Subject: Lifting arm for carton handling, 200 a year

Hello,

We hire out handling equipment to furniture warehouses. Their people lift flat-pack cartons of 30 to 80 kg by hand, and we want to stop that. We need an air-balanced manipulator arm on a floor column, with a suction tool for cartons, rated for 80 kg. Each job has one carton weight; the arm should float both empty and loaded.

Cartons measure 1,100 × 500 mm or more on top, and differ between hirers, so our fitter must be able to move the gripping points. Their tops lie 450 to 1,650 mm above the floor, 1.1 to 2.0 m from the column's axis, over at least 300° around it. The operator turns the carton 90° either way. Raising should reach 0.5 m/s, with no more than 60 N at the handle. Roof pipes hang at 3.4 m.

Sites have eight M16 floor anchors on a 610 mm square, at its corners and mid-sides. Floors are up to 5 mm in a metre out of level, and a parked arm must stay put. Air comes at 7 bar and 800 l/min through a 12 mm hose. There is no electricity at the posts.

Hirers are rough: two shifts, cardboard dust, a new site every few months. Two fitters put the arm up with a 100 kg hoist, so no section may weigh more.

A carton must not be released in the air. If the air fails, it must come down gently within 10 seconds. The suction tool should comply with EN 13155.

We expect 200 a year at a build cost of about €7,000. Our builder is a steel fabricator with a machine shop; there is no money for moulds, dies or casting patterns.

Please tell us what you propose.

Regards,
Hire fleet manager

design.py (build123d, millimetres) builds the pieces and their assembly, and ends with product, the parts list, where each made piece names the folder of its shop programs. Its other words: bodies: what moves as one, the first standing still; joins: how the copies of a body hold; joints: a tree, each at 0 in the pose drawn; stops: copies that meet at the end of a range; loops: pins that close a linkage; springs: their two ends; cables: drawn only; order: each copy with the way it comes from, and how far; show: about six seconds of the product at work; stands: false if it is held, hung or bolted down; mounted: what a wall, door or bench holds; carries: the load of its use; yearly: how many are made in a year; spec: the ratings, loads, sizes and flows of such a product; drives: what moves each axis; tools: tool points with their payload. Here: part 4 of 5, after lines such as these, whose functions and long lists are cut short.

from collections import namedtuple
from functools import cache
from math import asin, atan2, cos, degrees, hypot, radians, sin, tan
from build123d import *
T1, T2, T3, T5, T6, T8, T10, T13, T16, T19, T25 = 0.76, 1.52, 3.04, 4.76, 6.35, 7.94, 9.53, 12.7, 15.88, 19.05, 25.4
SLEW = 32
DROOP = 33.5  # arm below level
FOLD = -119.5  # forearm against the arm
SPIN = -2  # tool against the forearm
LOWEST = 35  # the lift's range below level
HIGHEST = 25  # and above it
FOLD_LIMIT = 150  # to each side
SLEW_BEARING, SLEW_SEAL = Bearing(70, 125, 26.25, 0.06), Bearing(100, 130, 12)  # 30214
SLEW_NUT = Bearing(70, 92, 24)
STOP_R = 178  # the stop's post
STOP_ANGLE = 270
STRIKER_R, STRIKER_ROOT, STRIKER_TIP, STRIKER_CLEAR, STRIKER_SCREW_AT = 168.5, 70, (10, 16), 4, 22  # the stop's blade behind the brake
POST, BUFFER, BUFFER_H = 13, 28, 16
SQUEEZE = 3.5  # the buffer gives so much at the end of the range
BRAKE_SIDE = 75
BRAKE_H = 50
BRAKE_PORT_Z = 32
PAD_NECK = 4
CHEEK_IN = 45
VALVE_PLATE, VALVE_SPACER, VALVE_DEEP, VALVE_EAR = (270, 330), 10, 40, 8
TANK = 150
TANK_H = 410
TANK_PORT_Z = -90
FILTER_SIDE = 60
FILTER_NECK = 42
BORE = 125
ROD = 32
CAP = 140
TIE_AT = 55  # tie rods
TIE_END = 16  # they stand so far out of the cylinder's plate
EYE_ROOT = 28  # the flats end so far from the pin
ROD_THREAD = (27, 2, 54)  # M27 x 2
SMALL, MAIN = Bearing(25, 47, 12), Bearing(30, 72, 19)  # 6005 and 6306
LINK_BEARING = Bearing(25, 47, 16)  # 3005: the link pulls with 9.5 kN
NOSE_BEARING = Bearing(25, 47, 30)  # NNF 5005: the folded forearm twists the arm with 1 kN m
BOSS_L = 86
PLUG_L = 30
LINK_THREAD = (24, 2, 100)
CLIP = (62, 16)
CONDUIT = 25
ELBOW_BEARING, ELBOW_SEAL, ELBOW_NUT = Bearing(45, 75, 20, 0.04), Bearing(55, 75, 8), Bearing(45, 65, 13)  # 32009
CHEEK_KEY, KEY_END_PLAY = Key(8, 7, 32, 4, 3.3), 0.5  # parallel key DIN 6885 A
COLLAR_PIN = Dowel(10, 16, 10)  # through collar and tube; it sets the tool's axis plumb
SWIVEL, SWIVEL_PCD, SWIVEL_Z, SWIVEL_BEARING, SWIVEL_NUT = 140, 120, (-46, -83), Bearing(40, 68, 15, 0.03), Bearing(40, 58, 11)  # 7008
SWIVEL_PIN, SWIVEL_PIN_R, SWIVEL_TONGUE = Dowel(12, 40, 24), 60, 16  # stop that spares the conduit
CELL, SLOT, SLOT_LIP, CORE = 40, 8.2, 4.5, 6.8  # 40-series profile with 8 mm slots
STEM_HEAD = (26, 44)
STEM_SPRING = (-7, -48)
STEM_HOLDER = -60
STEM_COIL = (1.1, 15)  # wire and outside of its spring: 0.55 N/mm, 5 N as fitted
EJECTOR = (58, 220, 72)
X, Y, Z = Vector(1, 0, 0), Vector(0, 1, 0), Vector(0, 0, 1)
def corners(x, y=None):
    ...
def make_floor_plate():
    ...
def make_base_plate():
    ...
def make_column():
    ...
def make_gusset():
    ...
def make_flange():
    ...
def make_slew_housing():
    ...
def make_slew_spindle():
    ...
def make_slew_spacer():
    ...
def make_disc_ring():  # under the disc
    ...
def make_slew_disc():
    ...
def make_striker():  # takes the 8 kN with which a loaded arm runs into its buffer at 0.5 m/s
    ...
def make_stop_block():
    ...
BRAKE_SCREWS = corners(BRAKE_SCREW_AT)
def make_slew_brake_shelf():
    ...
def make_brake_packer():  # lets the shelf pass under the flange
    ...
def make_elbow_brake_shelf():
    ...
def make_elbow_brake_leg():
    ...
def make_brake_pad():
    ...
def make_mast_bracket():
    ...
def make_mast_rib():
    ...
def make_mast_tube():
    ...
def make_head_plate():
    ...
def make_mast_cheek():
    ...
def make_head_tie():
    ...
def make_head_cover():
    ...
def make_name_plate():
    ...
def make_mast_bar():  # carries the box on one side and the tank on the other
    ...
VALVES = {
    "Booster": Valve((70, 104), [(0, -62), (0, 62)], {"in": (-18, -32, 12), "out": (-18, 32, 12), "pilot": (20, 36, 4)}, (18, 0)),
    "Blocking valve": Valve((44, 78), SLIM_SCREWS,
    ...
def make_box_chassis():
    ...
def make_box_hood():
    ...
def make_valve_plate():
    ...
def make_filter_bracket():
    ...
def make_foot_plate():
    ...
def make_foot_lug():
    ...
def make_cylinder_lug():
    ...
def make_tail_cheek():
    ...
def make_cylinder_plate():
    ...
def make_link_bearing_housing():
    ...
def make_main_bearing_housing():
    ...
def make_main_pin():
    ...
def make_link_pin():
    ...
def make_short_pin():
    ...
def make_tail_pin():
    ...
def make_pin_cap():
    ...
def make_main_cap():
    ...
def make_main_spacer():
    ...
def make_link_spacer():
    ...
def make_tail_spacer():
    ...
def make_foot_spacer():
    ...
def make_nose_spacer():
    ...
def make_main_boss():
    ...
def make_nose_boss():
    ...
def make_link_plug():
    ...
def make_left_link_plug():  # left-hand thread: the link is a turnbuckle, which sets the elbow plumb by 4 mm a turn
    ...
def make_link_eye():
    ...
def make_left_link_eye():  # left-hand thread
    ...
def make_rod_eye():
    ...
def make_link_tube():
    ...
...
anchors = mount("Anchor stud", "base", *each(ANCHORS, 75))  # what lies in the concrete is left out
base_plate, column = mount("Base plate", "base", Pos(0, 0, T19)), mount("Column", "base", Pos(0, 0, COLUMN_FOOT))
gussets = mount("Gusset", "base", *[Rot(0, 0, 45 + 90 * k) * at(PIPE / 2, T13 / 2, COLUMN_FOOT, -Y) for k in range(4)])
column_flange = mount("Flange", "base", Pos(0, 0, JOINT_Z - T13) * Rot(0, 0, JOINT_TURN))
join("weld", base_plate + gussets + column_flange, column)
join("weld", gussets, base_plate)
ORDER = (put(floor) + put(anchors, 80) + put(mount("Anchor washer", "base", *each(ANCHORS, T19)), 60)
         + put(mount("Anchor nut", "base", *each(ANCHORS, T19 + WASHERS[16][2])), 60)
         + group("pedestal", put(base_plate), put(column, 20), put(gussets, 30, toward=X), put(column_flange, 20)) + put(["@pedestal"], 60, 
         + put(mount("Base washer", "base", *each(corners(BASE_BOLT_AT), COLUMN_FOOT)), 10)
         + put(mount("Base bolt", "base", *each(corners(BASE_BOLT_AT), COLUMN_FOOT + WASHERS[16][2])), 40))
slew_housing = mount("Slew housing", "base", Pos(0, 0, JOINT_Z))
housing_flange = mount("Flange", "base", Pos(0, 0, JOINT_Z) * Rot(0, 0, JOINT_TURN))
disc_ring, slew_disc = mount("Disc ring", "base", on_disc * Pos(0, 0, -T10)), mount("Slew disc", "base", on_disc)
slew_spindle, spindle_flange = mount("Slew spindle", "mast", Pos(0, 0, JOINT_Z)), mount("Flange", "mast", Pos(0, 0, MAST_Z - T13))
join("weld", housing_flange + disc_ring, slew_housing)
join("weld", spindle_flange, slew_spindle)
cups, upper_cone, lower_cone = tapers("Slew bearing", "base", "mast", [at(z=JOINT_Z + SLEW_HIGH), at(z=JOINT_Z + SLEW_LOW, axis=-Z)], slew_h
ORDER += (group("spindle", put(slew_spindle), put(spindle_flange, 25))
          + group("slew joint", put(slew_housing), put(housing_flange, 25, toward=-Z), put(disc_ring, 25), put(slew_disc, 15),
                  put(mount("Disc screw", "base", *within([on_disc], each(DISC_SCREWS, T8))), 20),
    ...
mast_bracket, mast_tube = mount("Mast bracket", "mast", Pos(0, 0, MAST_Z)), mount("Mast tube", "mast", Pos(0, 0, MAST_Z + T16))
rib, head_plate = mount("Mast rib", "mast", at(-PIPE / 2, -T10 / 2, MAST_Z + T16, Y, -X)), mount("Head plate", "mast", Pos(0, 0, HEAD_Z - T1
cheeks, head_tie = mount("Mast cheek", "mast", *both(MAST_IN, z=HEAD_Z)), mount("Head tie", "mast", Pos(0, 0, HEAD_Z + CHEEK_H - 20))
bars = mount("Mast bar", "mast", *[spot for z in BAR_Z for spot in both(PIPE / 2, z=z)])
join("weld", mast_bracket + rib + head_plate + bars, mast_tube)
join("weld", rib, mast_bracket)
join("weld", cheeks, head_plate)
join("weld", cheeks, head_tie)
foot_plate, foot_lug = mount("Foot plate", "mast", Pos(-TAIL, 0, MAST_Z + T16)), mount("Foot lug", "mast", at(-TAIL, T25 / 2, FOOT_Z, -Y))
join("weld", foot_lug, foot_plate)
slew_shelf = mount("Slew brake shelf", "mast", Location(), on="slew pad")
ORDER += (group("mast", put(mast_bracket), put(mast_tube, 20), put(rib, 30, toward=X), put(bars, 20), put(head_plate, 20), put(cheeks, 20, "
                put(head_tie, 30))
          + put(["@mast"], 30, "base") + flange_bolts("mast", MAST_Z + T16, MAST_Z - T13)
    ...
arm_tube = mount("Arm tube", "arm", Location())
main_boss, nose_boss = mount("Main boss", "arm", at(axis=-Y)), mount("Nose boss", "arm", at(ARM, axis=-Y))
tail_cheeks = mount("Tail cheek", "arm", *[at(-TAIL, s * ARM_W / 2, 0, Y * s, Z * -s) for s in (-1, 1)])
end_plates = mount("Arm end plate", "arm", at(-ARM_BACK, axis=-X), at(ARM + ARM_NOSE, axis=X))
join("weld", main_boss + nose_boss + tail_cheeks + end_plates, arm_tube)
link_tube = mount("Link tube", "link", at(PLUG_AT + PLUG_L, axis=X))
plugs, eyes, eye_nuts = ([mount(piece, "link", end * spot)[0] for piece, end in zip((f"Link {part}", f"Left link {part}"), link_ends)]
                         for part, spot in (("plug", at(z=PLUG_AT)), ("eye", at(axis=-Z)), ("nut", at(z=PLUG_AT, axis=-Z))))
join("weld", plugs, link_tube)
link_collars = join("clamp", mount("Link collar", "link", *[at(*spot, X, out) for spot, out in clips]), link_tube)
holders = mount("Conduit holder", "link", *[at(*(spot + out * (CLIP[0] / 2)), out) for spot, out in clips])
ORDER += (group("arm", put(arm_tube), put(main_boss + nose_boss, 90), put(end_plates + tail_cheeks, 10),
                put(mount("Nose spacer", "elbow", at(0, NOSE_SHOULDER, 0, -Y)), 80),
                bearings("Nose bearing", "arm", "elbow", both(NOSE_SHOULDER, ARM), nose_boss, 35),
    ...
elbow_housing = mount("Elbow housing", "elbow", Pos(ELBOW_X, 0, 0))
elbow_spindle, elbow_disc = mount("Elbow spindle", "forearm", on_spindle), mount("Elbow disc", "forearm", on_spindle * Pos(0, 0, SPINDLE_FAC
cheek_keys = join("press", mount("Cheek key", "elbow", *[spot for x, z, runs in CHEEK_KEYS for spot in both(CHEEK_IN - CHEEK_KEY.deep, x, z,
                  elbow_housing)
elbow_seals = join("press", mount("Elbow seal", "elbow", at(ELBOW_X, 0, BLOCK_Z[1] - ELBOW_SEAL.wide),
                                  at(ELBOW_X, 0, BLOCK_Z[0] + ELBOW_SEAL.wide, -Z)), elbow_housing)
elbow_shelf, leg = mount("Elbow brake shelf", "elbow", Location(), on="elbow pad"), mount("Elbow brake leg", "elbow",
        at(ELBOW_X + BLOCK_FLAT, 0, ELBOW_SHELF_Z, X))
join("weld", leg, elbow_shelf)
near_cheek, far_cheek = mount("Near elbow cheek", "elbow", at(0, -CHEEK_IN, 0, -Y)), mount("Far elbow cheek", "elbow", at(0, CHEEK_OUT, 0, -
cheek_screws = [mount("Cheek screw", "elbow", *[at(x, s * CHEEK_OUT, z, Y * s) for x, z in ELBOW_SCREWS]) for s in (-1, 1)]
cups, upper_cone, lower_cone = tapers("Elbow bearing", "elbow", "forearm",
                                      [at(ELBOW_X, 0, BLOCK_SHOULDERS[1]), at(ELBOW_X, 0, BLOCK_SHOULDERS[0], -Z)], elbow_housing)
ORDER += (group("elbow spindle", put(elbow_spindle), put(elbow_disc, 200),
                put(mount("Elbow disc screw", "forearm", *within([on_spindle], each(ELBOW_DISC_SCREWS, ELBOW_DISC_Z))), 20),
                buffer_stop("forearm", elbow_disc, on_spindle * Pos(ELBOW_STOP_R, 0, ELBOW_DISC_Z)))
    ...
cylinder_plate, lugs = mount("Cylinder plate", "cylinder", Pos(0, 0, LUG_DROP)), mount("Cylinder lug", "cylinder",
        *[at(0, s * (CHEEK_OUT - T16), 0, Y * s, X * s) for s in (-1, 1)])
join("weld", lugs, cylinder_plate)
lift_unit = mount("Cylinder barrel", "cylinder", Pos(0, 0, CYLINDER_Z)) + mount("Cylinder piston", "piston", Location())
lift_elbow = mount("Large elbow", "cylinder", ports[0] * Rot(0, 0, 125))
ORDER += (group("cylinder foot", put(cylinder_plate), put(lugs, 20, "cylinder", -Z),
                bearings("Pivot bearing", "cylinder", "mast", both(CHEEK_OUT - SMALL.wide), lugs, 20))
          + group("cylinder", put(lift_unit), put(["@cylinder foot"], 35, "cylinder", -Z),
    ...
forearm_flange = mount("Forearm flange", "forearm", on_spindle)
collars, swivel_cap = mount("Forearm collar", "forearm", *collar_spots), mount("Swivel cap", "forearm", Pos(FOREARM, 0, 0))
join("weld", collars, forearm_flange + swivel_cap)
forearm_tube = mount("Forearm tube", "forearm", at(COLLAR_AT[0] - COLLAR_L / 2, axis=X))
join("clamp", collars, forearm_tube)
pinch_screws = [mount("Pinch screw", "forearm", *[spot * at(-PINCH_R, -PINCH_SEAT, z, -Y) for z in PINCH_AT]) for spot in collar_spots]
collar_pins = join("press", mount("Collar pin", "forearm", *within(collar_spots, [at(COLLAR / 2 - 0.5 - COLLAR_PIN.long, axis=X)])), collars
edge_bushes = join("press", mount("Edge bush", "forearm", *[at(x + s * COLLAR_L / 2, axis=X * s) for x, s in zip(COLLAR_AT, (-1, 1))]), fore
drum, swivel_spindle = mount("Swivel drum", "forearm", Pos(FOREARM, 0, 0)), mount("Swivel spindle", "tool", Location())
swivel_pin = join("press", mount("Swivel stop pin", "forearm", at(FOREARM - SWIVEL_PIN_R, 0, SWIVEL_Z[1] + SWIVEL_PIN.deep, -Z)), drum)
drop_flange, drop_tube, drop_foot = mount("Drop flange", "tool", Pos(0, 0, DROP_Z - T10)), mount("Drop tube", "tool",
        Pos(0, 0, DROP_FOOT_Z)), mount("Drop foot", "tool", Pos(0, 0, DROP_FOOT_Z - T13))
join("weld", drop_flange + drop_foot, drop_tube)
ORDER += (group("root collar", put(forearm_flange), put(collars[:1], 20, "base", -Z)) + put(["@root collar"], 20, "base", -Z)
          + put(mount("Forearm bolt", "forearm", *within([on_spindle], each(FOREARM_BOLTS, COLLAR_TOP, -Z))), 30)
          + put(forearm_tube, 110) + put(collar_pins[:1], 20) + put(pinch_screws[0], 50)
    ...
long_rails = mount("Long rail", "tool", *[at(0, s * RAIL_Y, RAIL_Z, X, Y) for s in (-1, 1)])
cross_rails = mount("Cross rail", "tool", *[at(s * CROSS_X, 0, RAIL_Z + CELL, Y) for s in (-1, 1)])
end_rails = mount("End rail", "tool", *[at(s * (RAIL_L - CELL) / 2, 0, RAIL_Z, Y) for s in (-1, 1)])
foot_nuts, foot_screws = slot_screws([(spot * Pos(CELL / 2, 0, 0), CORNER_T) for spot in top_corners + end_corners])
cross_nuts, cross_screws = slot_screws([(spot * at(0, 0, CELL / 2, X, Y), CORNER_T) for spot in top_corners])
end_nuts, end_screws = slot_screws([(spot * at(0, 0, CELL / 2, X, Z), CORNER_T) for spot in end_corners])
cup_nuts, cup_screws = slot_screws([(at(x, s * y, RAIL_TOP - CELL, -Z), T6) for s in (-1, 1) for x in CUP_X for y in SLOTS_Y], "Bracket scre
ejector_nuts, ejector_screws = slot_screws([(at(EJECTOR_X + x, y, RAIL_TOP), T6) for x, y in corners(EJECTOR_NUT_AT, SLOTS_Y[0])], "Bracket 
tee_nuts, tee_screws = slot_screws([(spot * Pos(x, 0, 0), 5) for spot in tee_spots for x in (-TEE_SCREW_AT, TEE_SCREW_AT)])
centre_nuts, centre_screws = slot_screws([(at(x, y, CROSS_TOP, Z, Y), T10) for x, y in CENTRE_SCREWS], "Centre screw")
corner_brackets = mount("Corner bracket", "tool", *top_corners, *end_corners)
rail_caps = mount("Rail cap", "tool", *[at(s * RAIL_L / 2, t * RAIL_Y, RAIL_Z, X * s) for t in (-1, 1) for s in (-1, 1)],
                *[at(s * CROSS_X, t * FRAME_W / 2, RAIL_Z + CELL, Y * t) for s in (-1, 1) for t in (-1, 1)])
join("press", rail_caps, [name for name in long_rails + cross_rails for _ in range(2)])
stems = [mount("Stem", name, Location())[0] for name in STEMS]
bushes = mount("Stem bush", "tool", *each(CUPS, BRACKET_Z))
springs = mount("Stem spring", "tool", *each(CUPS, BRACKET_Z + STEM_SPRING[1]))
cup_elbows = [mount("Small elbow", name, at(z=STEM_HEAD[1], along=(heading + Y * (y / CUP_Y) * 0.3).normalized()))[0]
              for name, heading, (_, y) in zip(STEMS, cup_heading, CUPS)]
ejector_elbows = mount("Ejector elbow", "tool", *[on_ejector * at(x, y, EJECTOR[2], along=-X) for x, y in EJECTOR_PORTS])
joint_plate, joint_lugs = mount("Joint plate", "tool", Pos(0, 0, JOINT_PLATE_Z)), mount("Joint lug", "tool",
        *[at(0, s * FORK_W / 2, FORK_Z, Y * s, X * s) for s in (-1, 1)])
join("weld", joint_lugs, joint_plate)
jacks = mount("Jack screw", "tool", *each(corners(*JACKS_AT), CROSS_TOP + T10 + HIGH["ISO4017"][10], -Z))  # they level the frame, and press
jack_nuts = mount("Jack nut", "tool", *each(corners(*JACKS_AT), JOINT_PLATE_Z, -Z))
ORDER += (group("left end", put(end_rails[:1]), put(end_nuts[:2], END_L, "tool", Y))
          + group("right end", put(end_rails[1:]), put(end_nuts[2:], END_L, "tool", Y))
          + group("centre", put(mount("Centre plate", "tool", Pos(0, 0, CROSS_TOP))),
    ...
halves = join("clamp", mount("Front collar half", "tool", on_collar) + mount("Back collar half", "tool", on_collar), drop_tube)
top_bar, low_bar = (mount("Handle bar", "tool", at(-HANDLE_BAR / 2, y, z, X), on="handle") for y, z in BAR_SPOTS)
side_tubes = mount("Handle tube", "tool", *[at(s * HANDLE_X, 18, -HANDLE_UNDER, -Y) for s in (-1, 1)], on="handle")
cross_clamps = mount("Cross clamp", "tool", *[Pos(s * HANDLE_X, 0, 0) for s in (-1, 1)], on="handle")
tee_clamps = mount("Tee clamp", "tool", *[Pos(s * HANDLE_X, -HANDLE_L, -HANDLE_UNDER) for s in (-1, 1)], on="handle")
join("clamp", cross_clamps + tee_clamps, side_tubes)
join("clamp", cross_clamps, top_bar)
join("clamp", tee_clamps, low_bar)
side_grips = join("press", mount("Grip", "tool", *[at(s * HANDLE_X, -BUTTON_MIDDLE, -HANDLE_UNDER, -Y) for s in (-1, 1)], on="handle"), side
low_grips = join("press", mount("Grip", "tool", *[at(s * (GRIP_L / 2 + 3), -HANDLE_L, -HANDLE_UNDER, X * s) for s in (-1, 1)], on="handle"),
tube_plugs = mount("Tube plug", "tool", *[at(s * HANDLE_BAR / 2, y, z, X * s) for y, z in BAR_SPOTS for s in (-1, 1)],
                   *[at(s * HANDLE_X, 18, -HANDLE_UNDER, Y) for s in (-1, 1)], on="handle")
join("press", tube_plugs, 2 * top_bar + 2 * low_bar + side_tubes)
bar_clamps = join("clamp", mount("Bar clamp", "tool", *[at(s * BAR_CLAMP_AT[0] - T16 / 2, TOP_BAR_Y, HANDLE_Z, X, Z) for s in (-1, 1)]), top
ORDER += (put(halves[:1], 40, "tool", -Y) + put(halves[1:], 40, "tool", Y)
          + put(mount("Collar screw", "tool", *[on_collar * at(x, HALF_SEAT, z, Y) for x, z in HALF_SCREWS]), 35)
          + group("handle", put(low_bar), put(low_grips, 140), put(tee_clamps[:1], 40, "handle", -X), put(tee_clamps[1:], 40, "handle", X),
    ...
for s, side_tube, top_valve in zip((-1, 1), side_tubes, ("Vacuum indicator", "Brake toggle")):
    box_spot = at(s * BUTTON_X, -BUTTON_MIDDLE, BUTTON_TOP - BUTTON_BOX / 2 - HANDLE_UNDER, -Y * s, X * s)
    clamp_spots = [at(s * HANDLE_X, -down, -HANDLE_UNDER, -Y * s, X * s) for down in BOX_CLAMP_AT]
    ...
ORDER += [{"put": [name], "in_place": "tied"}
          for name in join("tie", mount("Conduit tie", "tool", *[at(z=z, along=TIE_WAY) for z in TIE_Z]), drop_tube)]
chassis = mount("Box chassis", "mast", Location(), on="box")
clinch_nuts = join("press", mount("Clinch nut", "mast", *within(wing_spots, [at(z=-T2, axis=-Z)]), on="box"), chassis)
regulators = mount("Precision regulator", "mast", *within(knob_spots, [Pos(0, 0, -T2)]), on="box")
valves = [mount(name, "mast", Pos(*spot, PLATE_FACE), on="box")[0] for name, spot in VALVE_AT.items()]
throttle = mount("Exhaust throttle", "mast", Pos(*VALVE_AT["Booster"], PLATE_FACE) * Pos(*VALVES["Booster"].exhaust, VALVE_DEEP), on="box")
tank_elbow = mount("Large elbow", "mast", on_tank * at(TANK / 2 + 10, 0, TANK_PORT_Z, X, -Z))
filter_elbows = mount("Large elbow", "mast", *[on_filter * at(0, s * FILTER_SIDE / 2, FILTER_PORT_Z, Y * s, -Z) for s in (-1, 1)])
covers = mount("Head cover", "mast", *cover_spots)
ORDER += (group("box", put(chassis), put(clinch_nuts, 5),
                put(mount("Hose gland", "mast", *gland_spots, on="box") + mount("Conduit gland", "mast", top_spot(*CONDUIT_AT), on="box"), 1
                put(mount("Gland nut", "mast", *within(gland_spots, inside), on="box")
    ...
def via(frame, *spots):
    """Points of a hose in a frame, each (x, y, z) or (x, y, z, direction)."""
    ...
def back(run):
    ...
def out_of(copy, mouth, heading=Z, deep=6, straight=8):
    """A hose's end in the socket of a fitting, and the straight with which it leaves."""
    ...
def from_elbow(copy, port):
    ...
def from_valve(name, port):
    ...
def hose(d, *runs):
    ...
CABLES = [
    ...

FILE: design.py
    *[hose(12, from_valve("Handle block", port), via("tool", (x, -62, -584, -Y)), via("handle", *run), back(out_of(lid, (0, 0, 22), deep=20)))
      for port, lid, x, run in (("left box", "Gland lid-1", -106, [(-98, -95, -24), (-80, -250, -42)]),
                                ("right box", "Gland lid-2", -86, [(-55, -90, -28), (40, -190, -45), (66, -290, -43)]))],
]

# ---------------------------------------------------------------- pieces
S235, S355, DC01, TURNING, ALLOY = "mild steel S235", "structural steel S355", "steel DC01", "free-cutting steel 11SMnPb30", "alloy steel 42CrMo4"
ALU, PROFILE, STEEL, RACE, HARD = "aluminium 6061-T6", "aluminium 6063-T6", "steel C45", "bearing steel 100Cr6", "hardened steel, 60 HRC"
YELLOW, ZINC, BLACK, ANODISED, RUBBER, NYLON, WHITE = "#e6b014 paint", "zinc steel", "blackened steel", "anodised aluminium", "black rubber", "black plastic", "white plastic"
LIFT_CYLINDER = ("low-friction tie-rod air cylinder 125 x 350, rod 32, with thin flat caps, body 482 long, end cushions and long tie rods, "
                 "pulls 6880 N at 6 bar")
BRAKE_CYLINDER = "short-stroke air cylinder 63, spring-applied with 1200 N, released by air"
STEM = "level compensator for suction cups, M16 x 1, stroke 20, with compression spring 1.1 x 15, 50 free, 10 coils"


def thread(outside, d, pitch, start, run):
    return {"male": outside, "d": d, "pitch": pitch, "from": list(start), "to": list(Vector(start) + run)}


def male(d, pitch, z0, z1):
    return thread(True, d, pitch, (0, 0, z0), Z * (z1 - z0))


def female(d, pitch, z0, z1, x=0, y=0):
    return thread(False, d, pitch, (x, y, z0), Z * (z1 - z0))


def left(screw):
    return {**screw, "left": True}


def plug(port):
    return male(port.d, port.pitch, -port.long, 0)


def socket(port, mouth, inward):
    return thread(False, port.d, port.pitch, mouth, inward * (port.long + 1))


def unit(name, material, finish, grams, *threads, **more):
    return {"bought": name, "material": material, "finish": finish, "grams": grams, **({"threads": list(threads)} if threads else {}), **more}


MADE = {  # piece: material, finish
    "Floor plate": (S235, "#4a4644 paint"),
    "Base plate": (S235, YELLOW),
    "Column": (S235, YELLOW),
    "Gusset": (S235, YELLOW),
    "Flange": (S235, YELLOW),
    "Slew housing": (S355, YELLOW),
    "Slew spindle": (S355, YELLOW),
    "Slew spacer": (S355, BLACK),
    "Disc ring": (S235, YELLOW),
    "Slew disc": (S355, ZINC),
    "Stop block": (ALLOY, BLACK),
    "Striker": (S355, ZINC),
    "Slew brake shelf": (S235, ZINC),
    "Brake packer": (S235, ZINC),
    "Elbow brake shelf": (S235, ZINC),
    "Elbow brake leg": (S235, ZINC),
    "Brake pad": (TURNING, BLACK),
    "Mast bracket": (S355, YELLOW),
    "Mast rib": (S355, YELLOW),
    "Mast tube": (S235, YELLOW),
    "Head plate": (S235, YELLOW),
    "Mast cheek": (S235, YELLOW),
    "Head tie": (S235, YELLOW),
    "Head cover": (DC01, YELLOW),
    "Name plate": ("aluminium 5052-H32", ANODISED),
    "Mast bar": (S235, YELLOW),
    "Box chassis": (DC01, YELLOW),
    "Box hood": (DC01, YELLOW),
    "Valve plate": (S235, ZINC),
    "Filter bracket": (DC01, ZINC),
    "Foot plate": (S355, YELLOW),
    "Foot lug": (S355, YELLOW),
    "Cylinder lug": (S355, YELLOW),
    "Cylinder plate": (S355, YELLOW),
    "Tail cheek": (S355, YELLOW),
    "Arm tube": (S355, YELLOW),
    "Arm end plate": (S355, YELLOW),
    "Main boss": (S355, YELLOW),
    "Nose boss": (S355, YELLOW),
    "Link tube": (S355, YELLOW),
    "Link plug": (S355, YELLOW),
    "Left link plug": (S355, YELLOW),
    "Link eye": (STEEL, ZINC),
    "Left link eye": (STEEL, ZINC),
    "Rod eye": (STEEL, ZINC),
    "Link bearing housing": (TURNING, ZINC),
    "Main bearing housing": (TURNING, ZINC),
    "Main pin": (ALLOY, "ground steel"),
    "Link pin": (ALLOY, "ground steel"),
    "Short pin": (ALLOY, "ground steel"),
    "Tail pin": (ALLOY, "ground steel"),
    "Pin cap": (TURNING, BLACK),
    "Main cap": (TURNING, BLACK),
    "Main spacer": (TURNING, ZINC),
    "Link spacer": (TURNING, ZINC),
    "Tail spacer": (TURNING, ZINC),
    "Foot spacer": (TURNING, ZINC),
    "Nose spacer": (TURNING, ZINC),
    "Near elbow cheek": (S235, ZINC),
    "Far elbow cheek": (S235, ZINC),
    "Elbow housing": (ALU, ANODISED),
    "Elbow disc": (S355, ZINC),
    "Tie bar": (TURNING, ZINC),
    "Seal sleeve": (ALLOY, BLACK),
    "Elbow spacer": (S355, BLACK),
    "Elbow spindle": (ALLOY, ZINC),
    "Forearm flange": (S355, ZINC),
    "Forearm collar": (S355, ZINC),
    "Forearm tube": (S355, ZINC),
    "Swivel cap": (S355, ZINC),
    "Swivel drum": (ALU, ANODISED),
    "Swivel spindle": (ALLOY, ZINC),
    "Drop flange": (S235, YELLOW),
    "Drop tube": (S235, YELLOW),
    "Drop foot": (S235, YELLOW),
    "Joint plate": (S235, ZINC),
    "Joint lug": (S235, ZINC),
    "Eye lug": (S355, ZINC),
    "Long rail": (PROFILE, ANODISED),
    "Cross rail": (PROFILE, ANODISED),
    "End rail": (PROFILE, ANODISED),
    "Centre plate": (ALU, ANODISED),
    "Cup bracket": (S235, YELLOW),
    "Ejector foot": (ALU, ANODISED),
    "Front collar half": (ALU, ANODISED),
    "Back collar half": (ALU, ANODISED),
    "Bar clamp": (S355, ZINC),
    "Handle bar": (S235, "black paint"),
    "Handle tube": (S235, "black paint"),
    "Clamp base": (ALU, YELLOW),
    "Clamp cap": (ALU, YELLOW),
    "Button box": (PROFILE, "light grey paint"),
}
STANDARD = {  # piece: standard, finish; screws are class 10.9, and those in tapped holes go in with thread-locker
    "Anchor stud": ("ROD M16x75", ZINC),
    "Anchor washer": ("ISO7089 M16", ZINC),
    "Anchor nut": ("ISO4032 M16", ZINC),
    "Base washer": ("ISO7089 M16", BLACK),
    "Base bolt": ("ISO4017 M16x35", BLACK),
    "Flange bolt": ("ISO4762 M12x45", ZINC),
    "Flange washer": ("ISO7089 M12", ZINC),
    "Flange nut": ("ISO4032 M12", ZINC),
    "Disc screw": ("ISO4762 M8x16", ZINC),
    "Stop washer": ("ISO7089 M10", ZINC),
    "Stop nut": ("ISO4032 M10", ZINC),
    "Striker screw": ("ISO4762 M10x30", ZINC),
    "Shelf screw": ("ISO10642 M6x20", ZINC),
    "Packer screw": ("ISO4762 M8x40", ZINC),
    "Foot screw": ("ISO4762 M10x25", ZINC),
    "Main housing screw": ("ISO10642 M6x30", ZINC),
    "Link housing screw": ("ISO10642 M5x25", ZINC),
    "Cap screw": ("ISO10642 M8x20", ZINC),
    "Elbow disc screw": ("ISO10642 M8x18", ZINC),
    "Leg screw": ("ISO10642 M6x20", ZINC),
    "Brake screw": ("ISO4762 M6x25", ZINC),
    "Cheek screw": ("ISO10642 M8x25", ZINC),
    "Cylinder nut": ("ISO4032 M12", ZINC),
    "Forearm bolt": ("ISO4762 M10x25", ZINC),
    "Pinch screw": ("ISO4762 M6x18", ZINC),
    "Swivel screw": ("ISO4762 M8x25", ZINC),
    "Drop screw": ("ISO4762 M6x18", ZINC),
    "Frame screw": ("ISO4762 M8x16", ZINC),
    "Bracket screw": ("ISO4762 M8x18", ZINC),
    "Centre screw": ("ISO4762 M8x20", ZINC),
    "Block screw": ("ISO4762 M5x16", ZINC),
    "Eye screw": ("ISO4762 M10x25", ZINC),
    "Jack screw": ("ISO4017 M10x80", BLACK),
    "Jack nut": ("ISO4035 M10", BLACK),
    "Ejector screw": ("ISO4762 M5x80", ZINC),
    "Fork screw": ("ISO4762 M8x22", ZINC),
    "Fork bolt": ("ISO4762 M12x60", ZINC),
    "Fork nut": ("ISO7040 M12", ZINC),
    "Collar screw": ("ISO4762 M5x25", ZINC),
    "Bar clamp screw": ("ISO4762 M6x30", ZINC),
    "Tab screw": ("ISO4762 M5x18", ZINC),
    "Tab nut": ("ISO4032 M5", ZINC),
    "Clamp screw": ("ISO4762 M5x20", ZINC),
    "Clinch nut": ("CLINCH M5", ZINC),
    "Box screw": ("ISO4762 M8x25", ZINC),
    "Valve screw": ("ISO4762 M5x14", ZINC),
    "Tank screw": ("ISO4762 M8x12", ZINC),
    "Filter screw": ("ISO4762 M6x12", ZINC),
    "Plate rivet": ("RIVET 3x2.3", ZINC),
    "Cover screw": ("ISO7380 M4x8", ZINC),
}
BOUGHT = {
    "Slew bearing outer ring": unit("tapered roller bearing 30214-A, bore 70, outside 125, width 26.25, 125 kN", RACE, "ground steel", 410),
    "Slew bearing inner ring": unit("tapered roller bearing 30214-A, bore 70, outside 125, width 26.25, 125 kN", RACE, "ground steel", 850),
    "Elbow bearing outer ring": unit("tapered roller bearing 32009-X, bore 45, outside 75, width 20, 58 kN", RACE, "ground steel", 110),
    "Elbow bearing inner ring": unit("tapered roller bearing 32009-X, bore 45, outside 75, width 20, 58 kN", RACE, "ground steel", 230),
    "Main bearing outer ring": unit("sealed ball bearing 6306-2RS, 30 x 72 x 19, 16 kN static", RACE, "ground steel", 240),
    "Main bearing inner ring": unit("sealed ball bearing 6306-2RS, 30 x 72 x 19, 16 kN static", RACE, "ground steel", 110),
    "Nose bearing outer ring": unit("sealed double-row cylindrical roller bearing NNF 5005, 25 x 47 x 30, 65 kN static", RACE, "ground steel", 160),
    "Nose bearing inner ring": unit("sealed double-row cylindrical roller bearing NNF 5005, 25 x 47 x 30, 65 kN static", RACE, "ground steel", 70),
    "Link bearing outer ring": unit("sealed double-row ball bearing 3005-2RS, 25 x 47 x 16, 10 kN static", RACE, "ground steel", 85),
    "Link bearing inner ring": unit("sealed double-row ball bearing 3005-2RS, 25 x 47 x 16, 10 kN static", RACE, "ground steel", 35),
    "Pivot bearing outer ring": unit("BEARING 6005", RACE, "ground steel", 55),
    "Pivot bearing inner ring": unit("BEARING 6005", RACE, "ground steel", 25),
    "Swivel bearing outer ring": unit("sealed angular contact ball bearing 7008-2RS, 40 x 68 x 15", RACE, "ground steel", 130),
    "Swivel bearing inner ring": unit("sealed angular contact ball bearing 7008-2RS, 40 x 68 x 15", RACE, "ground steel", 60),
    "Slew seal": unit("rotary shaft seal 100 x 130 x 12, type A", "rubber NBR", RUBBER, 70),

    "Elbow seal": unit("rotary shaft seal 55 x 75 x 8, type A", "rubber NBR", RUBBER, 22),
    "Slew nut": unit("bearing lock nut M70 x 2, 92 x 24, with axial locking screws", STEEL, BLACK, 490, female(70, 2, 0, SLEW_NUT.wide)),
    "Elbow nut": unit("bearing lock nut M45 x 1.5, 65 x 13, with radial locking screws", STEEL, BLACK, 160, female(45, 1.5, 0, ELBOW_NUT.wide)),
    "Swivel nut": unit("bearing lock nut M40 x 1.5, 58 x 11, with radial locking screws", STEEL, BLACK, 110, female(40, 1.5, 0, SWIVEL_NUT.wide)),
    "Stop buffer": unit("polyurethane buffer sleeve 28 x 13 x 16, 90 Shore A", "TPU", RUBBER, 9),
    "Collar pin": unit("hardened dowel pin 10 m6 x 16, steel", HARD, "ground steel", 10),
    "Swivel stop pin": unit("hardened dowel pin 12 m6 x 40, steel, ISO 8734", HARD, "ground steel", 35.5),
    "Cheek key": unit("parallel key DIN6885 A 8 x 7 x 32, steel C45", "steel C45", "bright steel", 13.3),
    "Brake lining": unit("polyurethane brake lining, disc 34 x 4, 90 Shore A, friction 0.6 on steel", "TPU", "#7a5a32 plastic", 4.5),
    "Edge bush": unit("ribbed edge bush for a 50 mm bore", "PA6", NYLON, 5),
    "Cylinder barrel": unit(LIFT_CYLINDER, ALU, "#bdbab2 paint", 7600,
                            *(thread(True, 12, 1.75, (x, y, -T13 - TIE_END), Z * (T13 + TIE_END)) for x, y in corners(TIE_AT)),
                            *(thread(False, G12.d, G12.pitch, (0, s * CAP / 2, z), -Y * s * PORT_DEEP) for s, z in CYLINDER_PORTS)),
    "Cylinder piston": unit(LIFT_CYLINDER, STEEL, "chrome", 5400, male(*ROD_THREAD[:2], ROD_TIP - ROD_THREAD[2], ROD_TIP)),
    "Rod nut": unit("thin hexagon nut M27 x 2", STEEL, ZINC, 90, female(*ROD_THREAD[:2], 0, 13.5)),
    "Link nut": unit("thin hexagon nut M24 x 2", STEEL, ZINC, 60, female(*LINK_THREAD[:2], 0, 12)),
    "Left link nut": unit("thin hexagon nut M24 x 2, left-hand", STEEL, ZINC, 60, left(female(*LINK_THREAD[:2], 0, 12))),
    "Brake barrel": unit(BRAKE_CYLINDER, ALU, ANODISED, 480, *(female(6, 1, 0, -16, x, y) for x, y in BRAKE_SCREWS),
                         socket(G18, (BRAKE_SIDE / 2, 0, -BRAKE_PORT_Z), -X)),
    "Brake piston": unit(BRAKE_CYLINDER, STEEL, "chrome", 190, female(10, 1.5, -BRAKE_H - PAD_NECK, 16 - BRAKE_H - PAD_NECK)),
    "Large elbow": unit("push-in elbow G1/2 for 12 mm hose", "brass", "nickel", 60, plug(G12)),
    "Ejector elbow": unit("push-in elbow G1/4 for 10 mm hose", "PBT", WHITE, 20, plug(G14)),
    "Small elbow": unit("push-in elbow G1/8 for 10 mm hose", "PBT", WHITE, 14, plug(G18)),
    "Brake elbow": unit("push-in elbow G1/8 for 6 mm hose", "PBT", WHITE, 9, plug(G18)),
    "Silencer": unit("exhaust silencer G1/2", "PA6", NYLON, 20, plug(G12)),
    "Rupture valve": unit("hose-rupture valve, screw-in insert G1/2, shuts above 1000 l/min and bleeds 60", "brass", "brass", 24,
                          male(G12.d, G12.pitch, 0, RUPTURE_L)),
    "Speed limiter": unit("elbow G1/2 with excess-flow valve, shuts above 55 l/min of exhaust and bleeds 6", "brass", "brass", 140, plug(G12),
                          socket(G12, LIMITER_MOUTH, -X)),
    "Tank": unit("air tank 6 litres, 10 bar, with feet and safety valve", STEEL, "#77787a paint", 5600,
                 socket(G12, (TANK / 2 + 10, 0, TANK_PORT_Z), -X), socket(G14, (0, 0, -TANK_H / 2 - 8), Z)),
    "Drain valve": unit("drain cock G1/4", "brass", "brass", 50, plug(G14)),
    "Filter regulator": unit("filter regulator G1/2, 40 micron, 0.5 to 8.5 bar, with gauge, reverse flow and venting shut-off", ALU, "light grey paint", 720,
                             male(FILTER_NECK, 1.5, 0, 16),
                             *(socket(G12, (0, s * FILTER_SIDE / 2, FILTER_PORT_Z), -Y * s) for s in (-1, 1))),
    "Filter nut": unit("panel nut M42 x 1.5", "acetal (POM)", NYLON, 8, female(FILTER_NECK, 1.5, 0, 7)),
    "Precision regulator": unit("precision air regulator, 0.1 to 8 bar, push-in ports for 4 mm hose, panel thread M28 x 1.5", ALU, ANODISED, 300,
                                male(28, 1.5, 0, 11)),
    "Regulator nut": unit("panel nut M28 x 1.5", "brass", "nickel", 15, female(28, 1.5, 0, 5)),
    "Booster": unit("air-piloted precision relay (volume booster) G1/2, 3000 l/min, relieving", ALU, ANODISED, 750,
                    socket(G12, (*VALVES["Booster"].exhaust, VALVE_DEEP), -Z)),
    "Exhaust throttle": unit("exhaust throttle with silencer G1/2, set to 600 l/min", "brass", "brass", 70, plug(G12)),
    "Ramp throttle": unit("one-way flow control for 4 mm hose, set to fill in 2 s, free to vent", ALU, ANODISED, 60),
    "Blocking valve": unit("air-piloted 3/2 blocking valve G1/2 with adjustable spring, set to go to rest under 4.5 bar", ALU, ANODISED, 330),
    "Sink valve": unit("adjustable relief valve G1/4 with exhaust throttle, set to 2.8 bar and 300 l/min", ALU, ANODISED, 180),
    "Set-down valve": unit("adjustable 3/2 pressure-sensing valve G1/8, set to open under 3 bar", ALU, ANODISED, 180),
    "Unload valve": unit("air-piloted 3/2 valve M5, normally open, with a tee at its pilot", ALU, ANODISED, 80),
    "Blow-off valve": unit("pulse valve G1/8, 0.5 s", ALU, ANODISED, 90),
    "Whistle": unit("low-pressure warning whistle with its pilot valve, set to sound under 4.5 bar", ALU, ANODISED, 90),
    "Selector": unit("air-piloted 3/2 selector valve G1/8", ALU, ANODISED, 180),
    "Grip valve": unit("5/2 valve G1/4 with two air pilots, stays as set", ALU, ANODISED, 220),
    "Brake valve": unit("air-piloted 3/2 valve G1/4 with spring return and two outlets", ALU, ANODISED, 200),
    "Manifold": unit("air manifold, 4 ports ahead of its check valve and 7 behind it", ALU, ANODISED, 520),
    "Handle block": unit("logic block for 4 mm hose: two two-hand (AND) valves, two tees and two four-way connectors", "PBT", NYLON, 130),
    "Nose washer": unit("support washer DIN 988 25 x 35 x 2", "spring steel", BLACK, 7),
    "Pivot shim": unit("shim ring 25 x 35 x 0.5, steel, DIN 988", "spring steel", "ground steel", 1.8),
    "Main shim": unit("shim ring 30 x 42 x 0.5, steel, DIN 988", "spring steel", "ground steel", 2.6),
    "Plate spacer": unit("aluminium spacer 8.4 x 16 x 10", ALU, ANODISED, 4),
    "Hose gland": unit("hose gland M20 x 1.5", "PA6", NYLON, 10, male(20, 1.5, -10, 0)),
    "Gland nut": unit("gland lock nut M20 x 1.5", "PA6", NYLON, 2, female(20, 1.5, 0, 5)),
    "Conduit gland": unit("conduit fitting M36 x 1.5 for 25 mm conduit", "PA6", NYLON, 28, male(36, 1.5, -10, 0)),
    "Conduit nut": unit("gland lock nut M36 x 1.5", "PA6", NYLON, 5, female(36, 1.5, 0, 6)),
    "Wing screw": unit("wing screw DIN 316 M5 x 12", STEEL, ZINC, 7, male(5, 0.8, -12, 0)),
    "Link collar": unit("slit clamp collar, bore 36, with its screw and an M6 side hole", ALU, ANODISED, 85,
                        thread(False, 6, 1, (CLIP[0] / 2, 0, 0), -X * 10)),
    "Conduit holder": unit("conduit holder 25 with M6 stud", "PA6", NYLON, 12, male(6, 1, -8, 0)),
    "Conduit tie": unit("double-loop cable tie 12 wide", "PA6", NYLON, 8, flexible=True),
    "Slot nut": unit("T-slot nut for profile, slot 8, M8, slide-in", STEEL, ZINC, 11, female(8, 1.25, 1.2 - SLOT_LIP, -6.4 - SLOT_LIP)),
    "Corner bracket": unit("corner bracket 40 x 40 for slot 8 profile", "aluminium A380", "aluminium", 42),
    "Rail cap": unit("end cap for 40 x 80 profile", "PA6", "light grey plastic", 11),
    "Stem bush": unit(STEM, "brass", "nickel", 45, male(16, 1, 0, STEM_HEAD[0])),
    "Stem": unit(STEM, STEEL, "nickel", 170, female(G18.d, G18.pitch, STEM_HEAD[1], STEM_HEAD[1] - STEM_PORT), socket(G14, (0, 0, STEM_HOLDER), Z)),
    "Stem spring": unit(STEM, "spring steel", ZINC, 4),
    "Cup valve": unit("flow restrictor for suction cups, screw-in insert G1/8, fixed 2 mm orifice, 30 l/min", "brass", "brass", 4,
                      male(G18.d, G18.pitch, 0, CUP_VALVE_L)),
    "Stem nut": unit("thin hexagon nut M16 x 1", "brass", "nickel", 11, female(16, 1, 0, 6)),
    "Cup": unit("bellows suction cup 80 mm, 1.5 folds, NBR, G1/4 insert, 210 N at 0.75 bar of vacuum", "rubber NBR", RUBBER, 75,
                male(G14.d, G14.pitch, 0, G14.long)),
    "Ejector": unit("multi-stage vacuum ejector, 360 l/min, 0.9 bar of vacuum, takes 120 l/min at 3.4 bar, with regulator, filter, "
                    "non-return valve, blow-off port and air vacuum switch",
                    "PA6-GF30", "#171c33 plastic", 780,
                    *(socket(G14, (x, y, EJECTOR[2]), -Z) for x, y in EJECTOR_PORTS),
                    female(26.44, 1.814, EJECTOR[2], EJECTOR[2] - 14, 0, EXHAUST_Y)),
    "Ejector silencer": unit("ejector silencer G3/4", "PP", NYLON, 60, male(26.44, 1.814, -12, 0)),
    "Tee strip": unit("push-in multiple tee, five ways, 10 mm hose", "PBT", WHITE, 45),
    "Cross clamp": unit("cross clamp for two 25 mm tubes, with its screws", ALU, "chrome", 170),
    "Tee clamp": unit("tee clamp for two 25 mm tubes, with its screw", ALU, "chrome", 150),
    "Grip": unit("ribbed grip for 25 mm tube, 112 long", "rubber NBR", RUBBER, 30),
    "Tube plug": unit("tube end plug or cap, plug for tube dia. 25 x 1-2.5", "polyethylene", NYLON, 2.9),
    "Box lid": unit("ribbed plug for 65 mm square tube", "PA6", "grey plastic", 24),
    "Gland lid": unit("ribbed plug for 65 mm square tube, with hose gland", "PA6", "grey plastic", 30),
    "Lever valve": unit("3/2 panel air valve M20 x 1 with thumb lever", "brass", "nickel", 70, male(20, 1, -8, 0)),
    "Brake toggle": unit("3/2 panel air valve M20 x 1 with toggle", "brass", "nickel", 62, male(20, 1, -8, 0)),
    "Vacuum indicator": unit("pneumatic indicator M20 x 1", "brass", "nickel", 45, male(20, 1, -8, 0)),
}
MATED = {"Link eye": [male(*LINK_THREAD[:2], -LINK_THREAD[2], -EYE_ROOT - 8)], "Link plug": [female(*LINK_THREAD[:2], 0, PLUG_L + 15)]}  # made pieces that screw together
MATED.update({f"Left {name.lower()}": [left(screw) for screw in screws] for name, screws in MATED.items()})


def copies(piece, shape):
    return [place * shape for place in PLACES[piece]]


def mouth_of(elbow, port):
    return [round(v, 2) for v in from_elbow(elbow, port)[0][1]]


def joint(name, kind, on, moves, frame, xyz, axis, span, **more):
    return {"name": name, "type": kind, "on": on, "moves": moves, "at": point(frame, *xyz), "axis": way(frame, axis),
            "range": [round(v, 3) for v in span], **more}


STRIKE = round(degrees(asin((STRIKER_TIP[0] / 2 + BUFFER / 2 - SQUEEZE) / STOP_R)))
SLEW_RANGE = [STOP_ANGLE - 180 - SLEW - 360 + STRIKE, STOP_ANGLE - 180 - SLEW - STRIKE]
LIFT_RANGE = [DROOP - LOWEST, DROOP + HIGHEST]
FOLD_RANGE = [-FOLD_LIMIT - FOLD, FOLD_LIMIT - FOLD]
SPIN_LIMIT = 180 - degrees(asin((SWIVEL_TONGUE + SWIVEL_PIN.d) / 2 / SWIVEL_PIN_R))
SPIN_RANGE = [-SPIN_LIMIT - SPIN, SPIN_LIMIT - SPIN]
STROKE_RANGE = [pin_distance(-HIGHEST) - pin_distance(DROOP), pin_distance(LOWEST) - pin_distance(DROOP)]
LEAN_RANGE = [-cylinder_lean(DROOP) - 0.5, cylinder_lean(LOWEST) - cylinder_lean(DROOP) + 0.5]
PULL = 0.1 * 3.1416 * (BORE ** 2 - ROD ** 2) / 4  # newtons a bar, on the rod side

if __name__ == "__main__":
    assembly = Compound(children=[
        *copies("Floor plate", make_floor_plate()),  # Floor plate
        *copies("Base plate", make_base_plate()),  # Base plate
        *copies("Column", make_column()),  # Column
        *copies("Gusset", make_gusset()),  # Gusset
        *copies("Flange", make_flange()),  # Flange
        *copies("Slew housing", make_slew_housing()),  # Slew housing
        *copies("Slew spindle", make_slew_spindle()),  # Slew spindle
        *copies("Slew spacer", make_slew_spacer()),  # Slew spacer
        *copies("Disc ring", make_disc_ring()),  # Disc ring
        *copies("Slew disc", make_slew_disc()),  # Slew disc
        *copies("Stop block", make_stop_block()),  # Stop block
        *copies("Striker", make_striker()),  # Striker
        *copies("Slew brake shelf", make_slew_brake_shelf()),  # Slew brake shelf
        *copies("Brake packer", make_brake_packer()),  # Brake packer
        *copies("Elbow brake shelf", make_elbow_brake_shelf()),  # Elbow brake shelf
        *copies("Elbow brake leg", make_elbow_brake_leg()),  # Elbow brake leg
        *copies("Brake pad", make_brake_pad()),  # Brake pad
        *copies("Mast bracket", make_mast_bracket()),  # Mast bracket
        *copies("Mast rib", make_mast_rib()),  # Mast rib
        *copies("Mast tube", make_mast_tube()),  # Mast tube
        *copies("Head plate", make_head_plate()),  # Head plate
        *copies("Mast cheek", make_mast_cheek()),  # Mast cheek
        *copies("Head tie", make_head_tie()),  # Head tie
        *copies("Head cover", make_head_cover()),  # Head cover
        *copies("Name plate", make_name_plate()),  # Name plate
        *copies("Mast bar", make_mast_bar()),  # Mast bar
        *copies("Box chassis", make_box_chassis()),  # Box chassis
        *copies("Box hood", make_box_hood()),  # Box hood
        *copies("Valve plate", make_valve_plate()),  # Valve plate
        *copies("Filter bracket", make_filter_bracket()),  # Filter bracket
        *copies("Foot plate", make_foot_plate()),  # Foot plate
        *copies("Foot lug", make_foot_lug()),  # Foot lug
        *copies("Cylinder lug", make_cylinder_lug()),  # Cylinder lug
        *copies("Cylinder plate", make_cylinder_plate()),  # Cylinder plate
        *copies("Tail cheek", make_tail_cheek()),  # Tail cheek
        *copies("Arm tube", make_arm_tube()),  # Arm tube
        *copies("Arm end plate", make_arm_end_plate()),  # Arm end plate
        *copies("Main boss", make_main_boss()),  # Main boss
        *copies("Nose boss", make_nose_boss()),  # Nose boss
        *copies("Link tube", make_link_tube()),  # Link tube
        *copies("Link plug", make_link_plug()),  # Link plug
        *copies("Left link plug", make_left_link_plug()),  # Left link plug
        *copies("Link eye", make_link_eye()),  # Link eye
        *copies("Left link eye", make_left_link_eye()),  # Left link eye
        *copies("Rod eye", make_rod_eye()),  # Rod eye
        *copies("Link bearing housing", make_link_bearing_housing()),  # Link bearing housing
        *copies("Main bearing housing", make_main_bearing_housing()),  # Main bearing housing
        *copies("Main pin", make_main_pin()),  # Main pin
        *copies("Link pin", make_link_pin()),  # Link pin
        *copies("Short pin", make_short_pin()),  # Short pin
        *copies("Tail pin", make_tail_pin()),  # Tail pin
        *copies("Pin cap", make_pin_cap()),  # Pin cap
        *copies("Main cap", make_main_cap()),  # Main cap
        *copies("Main spacer", make_main_spacer()),  # Main spacer
        *copies("Link spacer", make_link_spacer()),  # Link spacer
        *copies("Tail spacer", make_tail_spacer()),  # Tail spacer
        *copies("Foot spacer", make_foot_spacer()),  # Foot spacer
        *copies("Nose spacer", make_nose_spacer()),  # Nose spacer
        *copies("Near elbow cheek", make_near_elbow_cheek()),  # Near elbow cheek
        *copies("Far elbow cheek", make_far_elbow_cheek()),  # Far elbow cheek
        *copies("Elbow housing", make_elbow_housing()),  # Elbow housing
        *copies("Elbow disc", make_elbow_disc()),  # Elbow disc
        *copies("Tie bar", make_tie_bar()),  # Tie bar
        *copies("Seal sleeve", make_seal_sleeve()),  # Seal sleeve
        *copies("Elbow spacer", make_elbow_spacer()),  # Elbow spacer
        *copies("Elbow spindle", make_elbow_spindle()),  # Elbow spindle
        *copies("Forearm flange", make_forearm_flange()),  # Forearm flange
        *copies("Forearm collar", make_forearm_collar()),  # Forearm collar
        *copies("Forearm tube", make_forearm_tube()),  # Forearm tube
        *copies("Swivel cap", make_swivel_cap()),  # Swivel cap
        *copies("Swivel drum", make_swivel_drum()),  # Swivel drum
        *copies("Swivel spindle", make_swivel_spindle()),  # Swivel spindle
        *copies("Drop flange", make_drop_flange()),  # Drop flange
        *copies("Drop tube", make_drop_tube()),  # Drop tube
        *copies("Drop foot", make_drop_foot()),  # Drop foot
        *copies("Joint plate", make_joint_plate()),  # Joint plate
        *copies("Joint lug", make_joint_lug()),  # Joint lug
        *copies("Eye lug", make_eye_lug()),  # Eye lug
        *copies("Long rail", make_long_rail()),  # Long rail
        *copies("Cross rail", make_cross_rail()),  # Cross rail
        *copies("End rail", make_end_rail()),  # End rail
        *copies("Centre plate", make_centre_plate()),  # Centre plate
        *copies("Cup bracket", make_cup_bracket()),  # Cup bracket
        *copies("Ejector foot", make_ejector_foot()),  # Ejector foot
        *copies("Front collar half", make_front_collar_half()),  # Front collar half
        *copies("Back collar half", make_back_collar_half()),  # Back collar half
        *copies("Bar clamp", make_bar_clamp()),  # Bar clamp
        *copies("Handle bar", make_handle_bar()),  # Handle bar
        *copies("Handle tube", make_handle_tube()),  # Handle tube
        *copies("Clamp base", make_clamp_base()),  # Clamp base
        *copies("Clamp cap", make_clamp_cap()),  # Clamp cap
        *copies("Button box", make_button_box()),  # Button box
        *copies("Anchor stud", make_standard(STANDARD["Anchor stud"][0])),  # Anchor stud
        *copies("Anchor washer", make_standard(STANDARD["Anchor washer"][0])),  # Anchor washer
        *copies("Anchor nut", make_standard(STANDARD["Anchor nut"][0])),  # Anchor nut
        *copies("Base washer", make_standard(STANDARD["Base washer"][0])),  # Base washer
        *copies("Base bolt", make_standard(STANDARD["Base bolt"][0])),  # Base bolt
        *copies("Flange bolt", make_standard(STANDARD["Flange bolt"][0])),  # Flange bolt
        *copies("Flange washer", make_standard(STANDARD["Flange washer"][0])),  # Flange washer
        *copies("Flange nut", make_standard(STANDARD["Flange nut"][0])),  # Flange nut
        *copies("Disc screw", make_standard(STANDARD["Disc screw"][0])),  # Disc screw
        *copies("Stop washer", make_standard(STANDARD["Stop washer"][0])),  # Stop washer
        *copies("Stop nut", make_standard(STANDARD["Stop nut"][0])),  # Stop nut
        *copies("Striker screw", make_standard(STANDARD["Striker screw"][0])),  # Striker screw
        *copies("Shelf screw", make_standard(STANDARD["Shelf screw"][0])),  # Shelf screw
        *copies("Packer screw", make_standard(STANDARD["Packer screw"][0])),  # Packer screw
        *copies("Foot screw", make_standard(STANDARD["Foot screw"][0])),  # Foot screw
        *copies("Main housing screw", make_standard(STANDARD["Main housing screw"][0])),  # Main housing screw
        *copies("Link housing screw", make_standard(STANDARD["Link housing screw"][0])),  # Link housing screw
        *copies("Cap screw", make_standard(STANDARD["Cap screw"][0])),  # Cap screw
        *copies("Elbow disc screw", make_standard(STANDARD["Elbow disc screw"][0])),  # Elbow disc screw
        *copies("Leg screw", make_standard(STANDARD["Leg screw"][0])),  # Leg screw
        *copies("Brake screw", make_standard(STANDARD["Brake screw"][0])),  # Brake screw
        *copies("Cheek screw", make_standard(STANDARD["Cheek screw"][0])),  # Cheek screw
        *copies("Cylinder nut", make_standard(STANDARD["Cylinder nut"][0])),  # Cylinder nut
        *copies("Forearm bolt", make_standard(STANDARD["Forearm bolt"][0])),  # Forearm bolt
        *copies("Pinch screw", make_standard(STANDARD["Pinch screw"][0])),  # Pinch screw
        *copies("Swivel screw", make_standard(STANDARD["Swivel screw"][0])),  # Swivel screw
        *copies("Drop screw", make_standard(STANDARD["Drop screw"][0])),  # Drop screw
        *copies("Frame screw", make_standard(STANDARD["Frame screw"][0])),  # Frame screw
        *copies("Bracket screw", make_standard(STANDARD["Bracket screw"][0])),  # Bracket screw
        *copies("Centre screw", make_standard(STANDARD["Centre screw"][0])),  # Centre screw
        *copies("Block screw", make_standard(STANDARD["Block screw"][0])),  # Block screw
        *copies("Eye screw", make_standard(STANDARD["Eye screw"][0])),  # Eye screw
        *copies("Jack screw", make_standard(STANDARD["Jack screw"][0])),  # Jack screw
        *copies("Jack nut", make_standard(STANDARD["Jack nut"][0])),  # Jack nut
        *copies("Ejector screw", make_standard(STANDARD["Ejector screw"][0])),  # Ejector screw
        *copies("Fork screw", make_standard(STANDARD["Fork screw"][0])),  # Fork screw
        *copies("Fork bolt", make_standard(STANDARD["Fork bolt"][0])),  # Fork bolt
        *copies("Fork nut", make_standard(STANDARD["Fork nut"][0])),  # Fork nut
        *copies("Collar screw", make_standard(STANDARD["Collar screw"][0])),  # Collar screw
        *copies("Bar clamp screw", make_standard(STANDARD["Bar clamp screw"][0])),  # Bar clamp screw
        *copies("Tab screw", make_standard(STANDARD["Tab screw"][0])),  # Tab screw
        *copies("Tab nut", make_standard(STANDARD["Tab nut"][0])),  # Tab nut
        *copies("Clamp screw", make_standard(STANDARD["Clamp screw"][0])),  # Clamp screw
        *copies("Clinch nut", make_standard(STANDARD["Clinch nut"][0])),  # Clinch nut
        *copies("Box screw", make_standard(STANDARD["Box screw"][0])),  # Box screw
        *copies("Valve screw", make_standard(STANDARD["Valve screw"][0])),  # Valve screw
        *copies("Tank screw", make_standard(STANDARD["Tank screw"][0])),  # Tank screw
        *copies("Filter screw", make_standard(STANDARD["Filter screw"][0])),  # Filter screw
        *copies("Plate rivet", make_standard(STANDARD["Plate rivet"][0])),  # Plate rivet
        *copies("Cover screw", make_standard(STANDARD["Cover screw"][0])),  # Cover screw
        *copies("Slew bearing outer ring", make_taper_race(SLEW_BEARING, True)),  # Slew bearing outer ring
        *copies("Slew bearing inner ring", make_taper_race(SLEW_BEARING, False)),  # Slew bearing inner ring
        *copies("Elbow bearing outer ring", make_taper_race(ELBOW_BEARING, True)),  # Elbow bearing outer ring
        *copies("Elbow bearing inner ring", make_taper_race(ELBOW_BEARING, False)),  # Elbow bearing inner ring
        *copies("Main bearing outer ring", make_sealed_race(MAIN, True)),  # Main bearing outer ring
        *copies("Main bearing inner ring", make_sealed_race(MAIN, False)),  # Main bearing inner ring
        *copies("Nose bearing outer ring", make_sealed_race(NOSE_BEARING, True)),  # Nose bearing outer ring
        *copies("Nose bearing inner ring", make_sealed_race(NOSE_BEARING, False)),  # Nose bearing inner ring
        *copies("Link bearing outer ring", make_sealed_race(LINK_BEARING, True)),  # Link bearing outer ring
        *copies("Link bearing inner ring", make_sealed_race(LINK_BEARING, False)),  # Link bearing inner ring
        *copies("Pivot bearing outer ring", make_sealed_race(SMALL, True)),  # Pivot bearing outer ring
        *copies("Pivot bearing inner ring", make_sealed_race(SMALL, False)),  # Pivot bearing inner ring
        *copies("Swivel bearing outer ring", make_sealed_race(SWIVEL_BEARING, True)),  # Swivel bearing outer ring
        *copies("Swivel bearing inner ring", make_sealed_race(SWIVEL_BEARING, False)),  # Swivel bearing inner ring
        *copies("Slew seal", make_lip_seal(SLEW_SEAL)),  # Slew seal
        *copies("Elbow seal", make_lip_seal(ELBOW_SEAL)),  # Elbow seal
        *copies("Slew nut", make_lock_nut(SLEW_NUT, axial=True)),  # Slew nut
        *copies("Elbow nut", make_lock_nut(ELBOW_NUT)),  # Elbow nut
        *copies("Swivel nut", make_lock_nut(SWIVEL_NUT)),  # Swivel nut
        *copies("Stop buffer", make_stop_buffer()),  # Stop buffer
        *copies("Collar pin", make_dowel(COLLAR_PIN)),  # Collar pin
        *copies("Swivel stop pin", make_dowel(SWIVEL_PIN)),  # Swivel stop pin
        *copies("Cheek key", make_key(CHEEK_KEY)),  # Cheek key
        *copies("Brake lining", make_lining()),  # Brake lining
        *copies("Edge bush", make_edge_bush()),  # Edge bush

        *copies("Cylinder barrel", make_cylinder_barrel()),  # Cylinder barrel
        *copies("Cylinder piston", make_cylinder_piston()),  # Cylinder piston
        *copies("Rod nut", make_thin_nut(ROD_THREAD[0], 41, 13.5)),  # Rod nut
        *copies("Link nut", make_thin_nut(LINK_THREAD[0], 36, 12)),  # Link nut
        *copies("Left link nut", make_thin_nut(LINK_THREAD[0], 36, 12)),  # Left link nut
        *copies("Brake barrel", make_brake_barrel()),  # Brake barrel
        *copies("Brake piston", make_brake_piston()),  # Brake piston
        *copies("Large elbow", make_push_in_elbow(G12)),  # Large elbow
        *copies("Ejector elbow", make_push_in_elbow(G14)),  # Ejector elbow
        *copies("Small elbow", make_push_in_elbow(G18)),  # Small elbow
        *copies("Brake elbow", make_push_in_elbow(G18_THIN)),  # Brake elbow
        *copies("Silencer", make_silencer()),  # Silencer
        *copies("Rupture valve", make_insert_valve(G12, RUPTURE_L, 10)),  # Rupture valve
        *copies("Speed limiter", make_speed_limiter()),  # Speed limiter
        *copies("Tank", make_tank()),  # Tank
        *copies("Drain valve", make_drain_valve()),  # Drain valve
        *copies("Filter regulator", make_filter_regulator()),  # Filter regulator
        *copies("Filter nut", make_thin_nut(FILTER_NECK, 50, 7)),  # Filter nut
        *copies("Precision regulator", make_precision_regulator()),  # Precision regulator
        *copies("Regulator nut", make_thin_nut(28, 34, 5)),  # Regulator nut
        *copies("Booster", make_valve(VALVES["Booster"])),  # Booster
        *copies("Blocking valve", make_valve(VALVES["Blocking valve"])),  # Blocking valve
        *copies("Selector", make_valve(VALVES["Selector"])),  # Selector
        *copies("Grip valve", make_valve(VALVES["Grip valve"])),  # Grip valve
        *copies("Brake valve", make_valve(VALVES["Brake valve"])),  # Brake valve
        *copies("Manifold", make_valve(VALVES["Manifold"])),  # Manifold
        *copies("Sink valve", make_valve(VALVES["Sink valve"])),  # Sink valve
        *copies("Set-down valve", make_valve(VALVES["Set-down valve"])),  # Set-down valve
        *copies("Ramp throttle", make_valve(VALVES["Ramp throttle"])),  # Ramp throttle
        *copies("Unload valve", make_valve(VALVES["Unload valve"])),  # Unload valve
        *copies("Blow-off valve", make_valve(VALVES["Blow-off valve"])),  # Blow-off valve
        *copies("Whistle", make_valve(VALVES["Whistle"])),  # Whistle
        *copies("Handle block", make_valve(VALVES["Handle block"])),  # Handle block
        *copies("Exhaust throttle", make_exhaust_throttle()),  # Exhaust throttle
        *copies("Nose washer", make_ring(SMALL.bore + 0.1, 35, CHEEK_IN - BOSS_L / 2)),  # Nose washer
        *copies("Pivot shim", make_shim(SMALL.bore, 35)),  # Pivot shim
        *copies("Main shim", make_shim(MAIN.bore, 42)),  # Main shim
        *copies("Plate spacer", make_ring(8.4, 16, VALVE_SPACER)),  # Plate spacer
        *copies("Hose gland", make_gland(20, 12, 24)),  # Hose gland
        *copies("Gland nut", make_thin_nut(20, 26, 5)),  # Gland nut
        *copies("Conduit gland", make_gland(36, CONDUIT, 34)),  # Conduit gland
        *copies("Conduit nut", make_thin_nut(36, 44, 6)),  # Conduit nut
        *copies("Wing screw", make_wing_screw()),  # Wing screw
        *copies("Link collar", make_link_collar()),  # Link collar
        *copies("Conduit holder", make_conduit_holder()),  # Conduit holder
        *copies("Conduit tie", make_conduit_tie()),  # Conduit tie
        *copies("Slot nut", make_slot_nut()),  # Slot nut
        *copies("Corner bracket", make_corner_bracket()),  # Corner bracket
        *copies("Rail cap", make_rail_cap()),  # Rail cap
        *copies("Stem bush", make_stem_bush()),  # Stem bush
        *copies("Stem", make_stem()),  # Stem
        *copies("Stem spring", make_ring(STEM_COIL[1] - 2 * STEM_COIL[0], STEM_COIL[1], STEM_SPRING[0] - STEM_SPRING[1])),  # Stem spring
        *copies("Cup valve", make_cup_valve()),  # Cup valve
        *copies("Stem nut", make_thin_nut(16, 22, 6)),  # Stem nut
        *copies("Cup", make_cup()),  # Cup
        *copies("Ejector", make_ejector()),  # Ejector
        *copies("Ejector silencer", make_ejector_silencer()),  # Ejector silencer
        *copies("Tee strip", make_tee_strip()),  # Tee strip
        *copies("Cross clamp", make_cross_clamp()),  # Cross clamp
        *copies("Tee clamp", make_tee_clamp()),  # Tee clamp
        *copies("Grip", make_grip()),  # Grip
        *copies("Tube plug", make_tube_plug()),  # Tube plug
        *copies("Box lid", make_box_lid(False)),  # Box lid
        *copies("Gland lid", make_box_lid(True)),  # Gland lid
        *copies("Lever valve", make_panel_valve("lever")),  # Lever valve
        *copies("Brake toggle", make_panel_valve("toggle")),  # Brake toggle
        *copies("Vacuum indicator", make_panel_valve("lamp")),  # Vacuum indicator
    ])

product = {
    "name": "Pneumatic balancing manipulator, column-mounted, 80 kg, with carton suction frame",
    "yearly": 200,
    "pieces": {**{name: {"folder": name.lower().replace(" ", "_"), "material": material, "finish": finish,
                         **({"threads": MATED[name]} if name in MATED else {})}
                  for name, (material, finish) in MADE.items()},
               **{name: {"bought": code, "finish": finish} for name, (code, finish) in STANDARD.items()}, **BOUGHT},
    "bodies": BODIES,
    "joins": JOINS,
